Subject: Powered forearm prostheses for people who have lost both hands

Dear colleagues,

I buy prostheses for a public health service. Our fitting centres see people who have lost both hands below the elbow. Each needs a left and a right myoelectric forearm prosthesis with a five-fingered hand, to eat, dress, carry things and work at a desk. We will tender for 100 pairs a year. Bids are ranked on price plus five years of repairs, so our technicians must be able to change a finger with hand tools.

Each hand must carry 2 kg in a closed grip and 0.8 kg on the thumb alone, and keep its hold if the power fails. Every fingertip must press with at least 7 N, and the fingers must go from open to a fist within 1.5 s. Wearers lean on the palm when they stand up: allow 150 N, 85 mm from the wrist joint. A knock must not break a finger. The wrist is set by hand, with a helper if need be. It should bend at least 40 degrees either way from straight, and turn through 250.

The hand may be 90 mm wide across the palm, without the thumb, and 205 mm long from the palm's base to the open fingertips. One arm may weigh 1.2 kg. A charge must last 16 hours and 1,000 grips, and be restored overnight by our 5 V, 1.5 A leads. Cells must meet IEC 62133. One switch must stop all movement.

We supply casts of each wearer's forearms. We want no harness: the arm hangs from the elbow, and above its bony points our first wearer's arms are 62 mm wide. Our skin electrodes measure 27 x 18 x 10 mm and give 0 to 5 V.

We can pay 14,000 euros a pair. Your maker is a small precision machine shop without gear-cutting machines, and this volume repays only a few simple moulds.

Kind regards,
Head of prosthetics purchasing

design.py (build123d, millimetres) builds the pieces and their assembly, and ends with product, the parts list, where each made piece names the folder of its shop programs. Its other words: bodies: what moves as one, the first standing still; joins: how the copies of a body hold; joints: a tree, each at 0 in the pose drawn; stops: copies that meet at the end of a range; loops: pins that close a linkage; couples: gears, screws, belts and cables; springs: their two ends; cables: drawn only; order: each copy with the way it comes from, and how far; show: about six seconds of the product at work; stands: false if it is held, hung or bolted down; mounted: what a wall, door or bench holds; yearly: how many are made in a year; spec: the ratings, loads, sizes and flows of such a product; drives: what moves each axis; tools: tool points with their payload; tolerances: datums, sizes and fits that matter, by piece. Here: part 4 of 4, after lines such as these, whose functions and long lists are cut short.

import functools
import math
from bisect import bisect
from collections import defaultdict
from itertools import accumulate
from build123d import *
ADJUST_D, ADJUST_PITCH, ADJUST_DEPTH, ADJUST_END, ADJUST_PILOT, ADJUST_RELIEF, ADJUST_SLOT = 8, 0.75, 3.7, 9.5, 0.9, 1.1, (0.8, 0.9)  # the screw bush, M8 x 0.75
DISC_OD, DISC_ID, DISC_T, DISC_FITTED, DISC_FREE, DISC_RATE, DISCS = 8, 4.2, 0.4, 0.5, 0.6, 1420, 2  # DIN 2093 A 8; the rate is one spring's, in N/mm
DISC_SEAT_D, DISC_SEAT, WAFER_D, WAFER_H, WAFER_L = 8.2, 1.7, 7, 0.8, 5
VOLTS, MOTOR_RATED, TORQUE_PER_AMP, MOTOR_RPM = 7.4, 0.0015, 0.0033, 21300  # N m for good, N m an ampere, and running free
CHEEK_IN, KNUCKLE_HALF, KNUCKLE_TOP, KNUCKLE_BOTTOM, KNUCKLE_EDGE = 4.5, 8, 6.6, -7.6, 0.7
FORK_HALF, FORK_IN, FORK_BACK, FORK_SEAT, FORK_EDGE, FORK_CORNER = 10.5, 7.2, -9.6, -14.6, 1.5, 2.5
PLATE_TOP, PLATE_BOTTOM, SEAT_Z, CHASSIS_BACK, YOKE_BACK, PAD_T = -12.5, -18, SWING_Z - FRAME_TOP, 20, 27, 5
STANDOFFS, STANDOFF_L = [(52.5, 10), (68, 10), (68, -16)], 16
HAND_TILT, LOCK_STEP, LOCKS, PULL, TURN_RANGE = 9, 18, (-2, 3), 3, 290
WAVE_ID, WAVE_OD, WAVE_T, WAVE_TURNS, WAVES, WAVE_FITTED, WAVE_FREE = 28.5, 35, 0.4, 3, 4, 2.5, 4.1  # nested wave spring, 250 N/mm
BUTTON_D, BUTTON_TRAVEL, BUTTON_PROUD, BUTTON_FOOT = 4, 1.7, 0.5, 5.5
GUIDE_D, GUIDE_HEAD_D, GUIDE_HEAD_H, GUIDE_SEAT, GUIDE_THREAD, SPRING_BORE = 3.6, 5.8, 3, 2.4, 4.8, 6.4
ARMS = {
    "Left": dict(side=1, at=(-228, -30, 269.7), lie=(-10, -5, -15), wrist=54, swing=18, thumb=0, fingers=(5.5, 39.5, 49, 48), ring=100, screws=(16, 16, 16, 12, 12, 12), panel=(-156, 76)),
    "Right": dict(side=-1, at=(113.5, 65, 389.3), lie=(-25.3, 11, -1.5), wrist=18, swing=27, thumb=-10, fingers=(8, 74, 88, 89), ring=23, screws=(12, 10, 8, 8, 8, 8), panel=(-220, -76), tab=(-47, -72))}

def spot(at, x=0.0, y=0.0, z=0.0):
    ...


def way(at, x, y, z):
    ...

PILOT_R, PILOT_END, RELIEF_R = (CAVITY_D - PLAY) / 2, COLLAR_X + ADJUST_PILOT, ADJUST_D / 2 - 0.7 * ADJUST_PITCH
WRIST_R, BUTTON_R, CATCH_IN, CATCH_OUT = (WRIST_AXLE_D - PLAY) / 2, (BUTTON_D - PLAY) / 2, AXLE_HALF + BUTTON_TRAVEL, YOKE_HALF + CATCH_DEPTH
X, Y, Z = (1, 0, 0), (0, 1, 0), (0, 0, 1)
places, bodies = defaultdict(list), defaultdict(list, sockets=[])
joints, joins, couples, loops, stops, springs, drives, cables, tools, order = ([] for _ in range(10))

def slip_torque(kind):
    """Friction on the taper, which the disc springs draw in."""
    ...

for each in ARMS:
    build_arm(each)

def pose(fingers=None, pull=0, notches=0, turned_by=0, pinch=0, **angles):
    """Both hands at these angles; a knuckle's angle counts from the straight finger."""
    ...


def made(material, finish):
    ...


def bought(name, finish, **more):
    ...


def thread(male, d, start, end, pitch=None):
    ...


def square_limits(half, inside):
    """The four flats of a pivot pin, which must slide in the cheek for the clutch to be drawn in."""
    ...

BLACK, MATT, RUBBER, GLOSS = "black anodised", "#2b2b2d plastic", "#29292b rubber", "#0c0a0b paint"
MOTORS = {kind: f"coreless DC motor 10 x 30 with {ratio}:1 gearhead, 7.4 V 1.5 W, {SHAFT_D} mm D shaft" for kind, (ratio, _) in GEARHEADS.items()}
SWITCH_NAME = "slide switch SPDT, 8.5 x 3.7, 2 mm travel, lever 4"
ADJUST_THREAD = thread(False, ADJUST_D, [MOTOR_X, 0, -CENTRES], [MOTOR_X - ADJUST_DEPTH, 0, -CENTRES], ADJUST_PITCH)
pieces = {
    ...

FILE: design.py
    "Wrist axle": made("stainless steel 17-4PH H1150", "stainless steel") | {"threads": [thread(False, 2.5, [GUIDE_SEAT, 0, 0], [-WRIST_R, 0, 0])]},
    "Wrist button": made("hard-drawn nickel silver", "nickel"),
    "Button spring": made("spring steel", "zinc steel"),
    "Guide screw": made("stainless steel 303", "stainless steel") | {"threads": [thread(True, 2.5, [0, 0, GUIDE_SEAT - 1.1], [0, 0, GUIDE_SEAT - GUIDE_THREAD])]},
    "Lock spring": made("spring steel", "zinc steel"),
    "Wrist yoke": made("aluminium 7075-T6", BLACK),
    "Wrist plate": made("stainless steel 304", "chrome"),
    "Left chassis": made("aluminium 7075-T6", BLACK),
    "Right chassis": made("aluminium 7075-T6", BLACK),
    "Left palm cover": made("PA12", MATT),
    "Right palm cover": made("PA12", MATT),
    "Left back cover": made("PA12", MATT),
    "Right back cover": made("PA12", MATT),
    "Control board": made("FR4", "green plastic"),
    "Drive frame": made("aluminium 7075-T6", BLACK) | {"threads": [ADJUST_THREAD]},
    "Thumb frame": made("aluminium 7075-T6", BLACK) | {"threads": [ADJUST_THREAD]},
    "Pivot bush": made("phosphor bronze", "bronze"),
    "Spacer bush": made("phosphor bronze", "bronze"),
    "Screw bush": made("phosphor bronze", "bronze") | {"threads": [thread(True, ADJUST_D, [0, 0, ADJUST_END], [0, 0, PILOT_END + ADJUST_RELIEF], ADJUST_PITCH)]},
    "Thrust bush": made("phosphor bronze", "bronze"),
    "Worm": made("stainless steel 420", "stainless steel"),
    "Worm wheel": made("phosphor bronze", "bronze"),
    "Knuckle pin": made("stainless steel 420", "stainless steel"),
    "Thumb pin": made("stainless steel 420", "stainless steel"),
    "Spacer": made("stainless steel 420", "stainless steel"),
    "Thumb spacer": made("stainless steel 420", "stainless steel"),
    "Knuckle": made("aluminium 7075-T6", BLACK),
    "Lead guide": made("PA12", MATT),
    "Finger head": made("aluminium 7075-T6", BLACK),
    "Tip frame": made("aluminium 7075-T6", BLACK),
    "Middle bush": made("phosphor bronze", "bronze"),
    "Middle axle": made("stainless steel 303", "stainless steel"),
    "Link axle": made("nickel silver", "nickel"),
    "Link": made("stainless spring steel 301", "stainless steel"),
    "Sleeve": made("silicone", RUBBER),
    "Fingertip": made("silicone", RUBBER),
    "Little fingertip": made("silicone", RUBBER),
    "Thumb carrier": made("aluminium 7075-T6", BLACK),
    "Thumb fork": made("aluminium 7075-T6", BLACK),
    "Left carrier cover": made("PA12", MATT),
    "Right carrier cover": made("PA12", MATT),
    "Thumb shell": made("silicone", RUBBER),
    "Thumb hub": made("PA12", MATT),
    "Finger gearmotor": bought(MOTORS["Finger"], "steel", grams=12),
    "Finger gearmotor shaft": bought(MOTORS["Finger"], "steel", grams=0.15),
    "Thumb gearmotor": bought(MOTORS["Thumb"], "steel", grams=12),
    "Thumb gearmotor shaft": bought(MOTORS["Thumb"], "steel", grams=0.15),
    "Wave spring": bought(f"nested wave spring {WAVE_OD} x {WAVE_ID}, {WAVE_TURNS} turns of {WAVE_T}, free height {WAVE_FREE}, 400 N at {WAVE_FITTED}", "stainless steel", material="stainless spring steel", grams=3.1, flexible=True),
    "Disc spring": bought(f"disc spring DIN 2093 A, {DISC_OD} x {DISC_ID} x {DISC_T}, free height {DISC_FREE}, 210 N", "blackened steel", material="spring steel 51CrV4", grams=0.11, flexible=True),
    "Wrist bush": bought("flanged composite bush 25 x 28 x 11.5, flange 35", "tin-plated steel", material="mild steel strip with sintered bronze and PTFE lining", grams=14.7),
    "Lock pin": bought("hardened dowel pin 2.5 m6 x 12, steel, ISO 8734", "steel", material="hardened steel", grams=0.46),
    "Dowel 2x18": bought("ISO2338 2x18", "blackened steel"),
    "Dowel 2.5x20": bought("hardened dowel pin 2.5 m6 x 20, steel, ISO 8734", "blackened steel", material="hardened steel", grams=0.77),
    "Insert M2x3": bought("INSERT M2x3", "brass"),
    "Insert M3x4": bought("INSERT M3x4", "brass"),
    "Standoff": bought("hexagon standoff M2.5 x 16, male and female, aluminium", "aluminium", grams=0.6,
                       threads=[thread(True, 2.5, [0, 0, 0], [0, 0, -5]), thread(False, 2.5, [0, 0, STANDOFF_L], [0, 0, STANDOFF_L - 6])]),
    "Grommet": bought("rubber grommet for an 8 mm hole, 8 x 5, 1.5 mm panel", "black rubber", material="rubber", grams=0.5),
    "Lead bush": bought("slit silicone cable sleeve 1.5 x 3.2, cut to 4", "black rubber", material="silicone", grams=0.03),
    "Carrier bush": bought("slit silicone cable sleeve 3.5 x 4.6, cut to 4.6", "black rubber", material="silicone", grams=0.04),
    "Yoke bush": bought("slit silicone cable sleeve 3.5 x 4.6, cut to 18", "black rubber", material="silicone", grams=0.15),
    "Cell": bought("rechargeable lithium polymer pouch cell 103450, 3.7 V, 2 Ah, 6 A, with protection circuit and thermistor", "aluminium", grams=35),
    "Electrode": bought("myoelectric skin electrode with amplifier, 27 x 18 x 10, 5 to 19 V, 1 mA", "grey plastic", grams=4.4),
    "Charge contact": bought("magnetic charging connector, 2-pole, 11.5 mm, 2 A", "nickel", grams=2.5),
    "Main switch": bought(SWITCH_NAME, "zinc steel", grams=0.24),
    "Main switch lever": bought(SWITCH_NAME, "black plastic", grams=0.04),
    "Forming screw 1.6x2.5": bought("thread-forming pan head screw for plastics 1.6 x 2.5", "stainless steel", grams=0.1, threads=[thread(True, 1.6, [0, 0, 0], [0, 0, -2.5], -0.67)]),
    "Forming screw 1.6x5": bought("thread-forming pan head screw for plastics 1.6 x 5", "stainless steel", grams=0.13, threads=[thread(True, 1.6, [0, 0, 0], [0, 0, -5], -0.67)]),
    "Forming screw 1.6x10": bought("thread-forming pan head screw for plastics 1.6 x 10", "stainless steel", grams=0.19, threads=[thread(True, 1.6, [0, 0, 0], [0, 0, -10], -0.67)]),
    "Grip key": bought("sealed touch key with 4 mm stem", "black plastic", grams=0.5),
    "Wafer screw M2.5x5": bought("wafer head socket screw M2.5 x 5, head 7 x 0.8", "blackened steel", material="steel", grams=0.4, threads=[thread(True, 2.5, [0, 0, 0], [0, 0, -WAFER_L])]),
    "Button screw M2.5x10": bought("ISO7380 M2.5x10", "stainless steel"),
    "Button screw M2.5x12": bought("ISO7380 M2.5x12", "stainless steel"),
    "Button screw M2.5x16": bought("ISO7380 M2.5x16", "stainless steel"),
    "Button screw M2.5x5": bought("ISO7380 M2.5x5", "stainless steel"),
    "Button screw M2.5x8": bought("ISO7380 M2.5x8", "stainless steel"),
    "Button screw M3x8": bought("ISO7380 M3x8", "stainless steel"),
    "Cap screw M2.5x8": bought("ISO4762 M2.5x8", "stainless steel"),
    "Cap screw M2x6": bought("ISO4762 M2x6", "stainless steel"),
    "Cap screw M2x8": bought("ISO4762 M2x8", "stainless steel"),
    "Cap screw M3x10": bought("ISO4762 M3x10", "stainless steel"),
    "Cap screw M3x6": bought("ISO4762 M3x6", "stainless steel"),
    "Screw M1.6x3": bought("ISO7045 M1.6x3", "stainless steel"),
    "Screw M2.5x10": bought("ISO10642 M2.5x10", "stainless steel"),
    "Screw M2.5x6": bought("ISO10642 M2.5x6", "stainless steel"),
    "Screw M2.5x8": bought("ISO10642 M2.5x8", "stainless steel"),
    "Set screw M2x3": bought("ISO4026 M2x3", "blackened steel"),
    "Set screw M2x6": bought("ISO4026 M2x6", "blackened steel"),
}
for piece, entry in pieces.items():
    if "bought" not in entry:
        entry["folder"] = piece.lower().replace(" ", "_")

# Supply of each arm: two 3.7 V 2 Ah cells in series, 7.4 V, 6 A, each behind its own protection circuit, to J1 and J2 of the power board and its 8 A fuse.
# The main switch (J3), the only stop, works the transistor Q1, which cuts all drives. The magnetic contact takes 5 V, 1.5 A from the buyer's lead, by an adapter cord that comes with each arm and isn't modelled, through J4 (3 A, the only plug of its kind) and a 2 A fuse to the charger U1,
# which balances the cells and reads their thermistor; it is dead to the touch, and holds Q1 off while it charges. The right arm's grip key is on J7.
# Each electrode (J5, J6) runs on the switched 7.4 V behind 470 ohms, which hold a short to 18 mA. Its 0 to 5 V are divided to 0 to 3 V, filtered and clamped; a broken lead reads as rest.
# Through the wrist run plus and minus, 0.5 mm2 each, from J8 to J8 (6.5 A) of the control board and its 7 A fuse, and a screened three-core lead (electrodes and grip key) from J9 to J7.
# 7.4 V rail, 4.8 A at most: U2 drives index and middle (J1, J2) and U3 ring and little (J3, J4), each held to 0.9 A by its shunt; U4 thumb flexion and swing (J5, J6), to 0.6 A; two leads a motor.
# 3.3 V rail from U5, 20 mA: the processor, which reads the electrodes, the shunts and the battery. Under 7.0 V it sounds BZ1; under 6.6 V it only opens the hand, so that no grip outlasts the charge.
# There are no brakes or encoders: the wearer steers by eye and a grip ends on its current. Travel is reckoned from volts, current and time, and zeroed on a metal stop, met slowly,
# whenever a digit opens fully; that also makes good a slip of its clutch.
product = {
    "name": "Myoelectric forearm prostheses, left and right",
    "yearly": 100,
    "pieces": {piece: entry for piece, entry in pieces.items() if places[piece]},
    "bodies": dict(bodies), "joins": joins, "joints": joints, "stops": stops, "loops": loops, "couples": couples, "springs": springs, "drives": drives, "tools": tools, "cables": cables, "order": order,
    "tolerances": {"Knuckle pin": square_limits(KNUCKLE_HALF, CHEEK_IN), "Thumb pin": square_limits(FORK_HALF, FORK_IN)},
    "stands": False,
    "mounted": [f"{arm} inner socket-1" for arm in ARMS],  # the wearer's limb holds each
    "show": [
        {"move": pose((0, 0, 0, 0), swing=10, thumb=-45), "seconds": 1},
        {"move": pose((40, 40, 88, 88), swing=55, thumb=-18), "seconds": 1.2},
        {"move": pose((10, 10, 10, 10), pinch=BUTTON_TRAVEL, swing=10, thumb=-40), "seconds": 1},
        {"move": pose(None, PULL, pinch=BUTTON_TRAVEL), "seconds": 0.3},
        {"move": pose(None, PULL, -3, -60, BUTTON_TRAVEL), "seconds": 0.8},
        {"move": pose(None, 0, -3, -60, BUTTON_TRAVEL), "seconds": 0.3},
        {"move": pose((85, 85, 85, 85), 0, -3, -60, swing=10, thumb=-12), "seconds": 1.2},
        {"move": pose((0, 88, 88, 88), 0, -3), "seconds": 1}],
    "spec": {"grams": 2000, "volts": VOLTS,  # the mass is an estimate: 1.0 kg an arm
             "loads": [{"on": "Left chassis-1", "newtons": 150, "way": way(places["Left chassis"][0], *Z), "at": spot(places["Left chassis"][0], 85, 0, PLATE_BOTTOM)},  # the wearer leans on the palm
                       {"joint": "left index", "newton_metres": slip_torque("Finger")}, {"joint": "left thumb", "newton_metres": slip_torque("Thumb")}]},
}
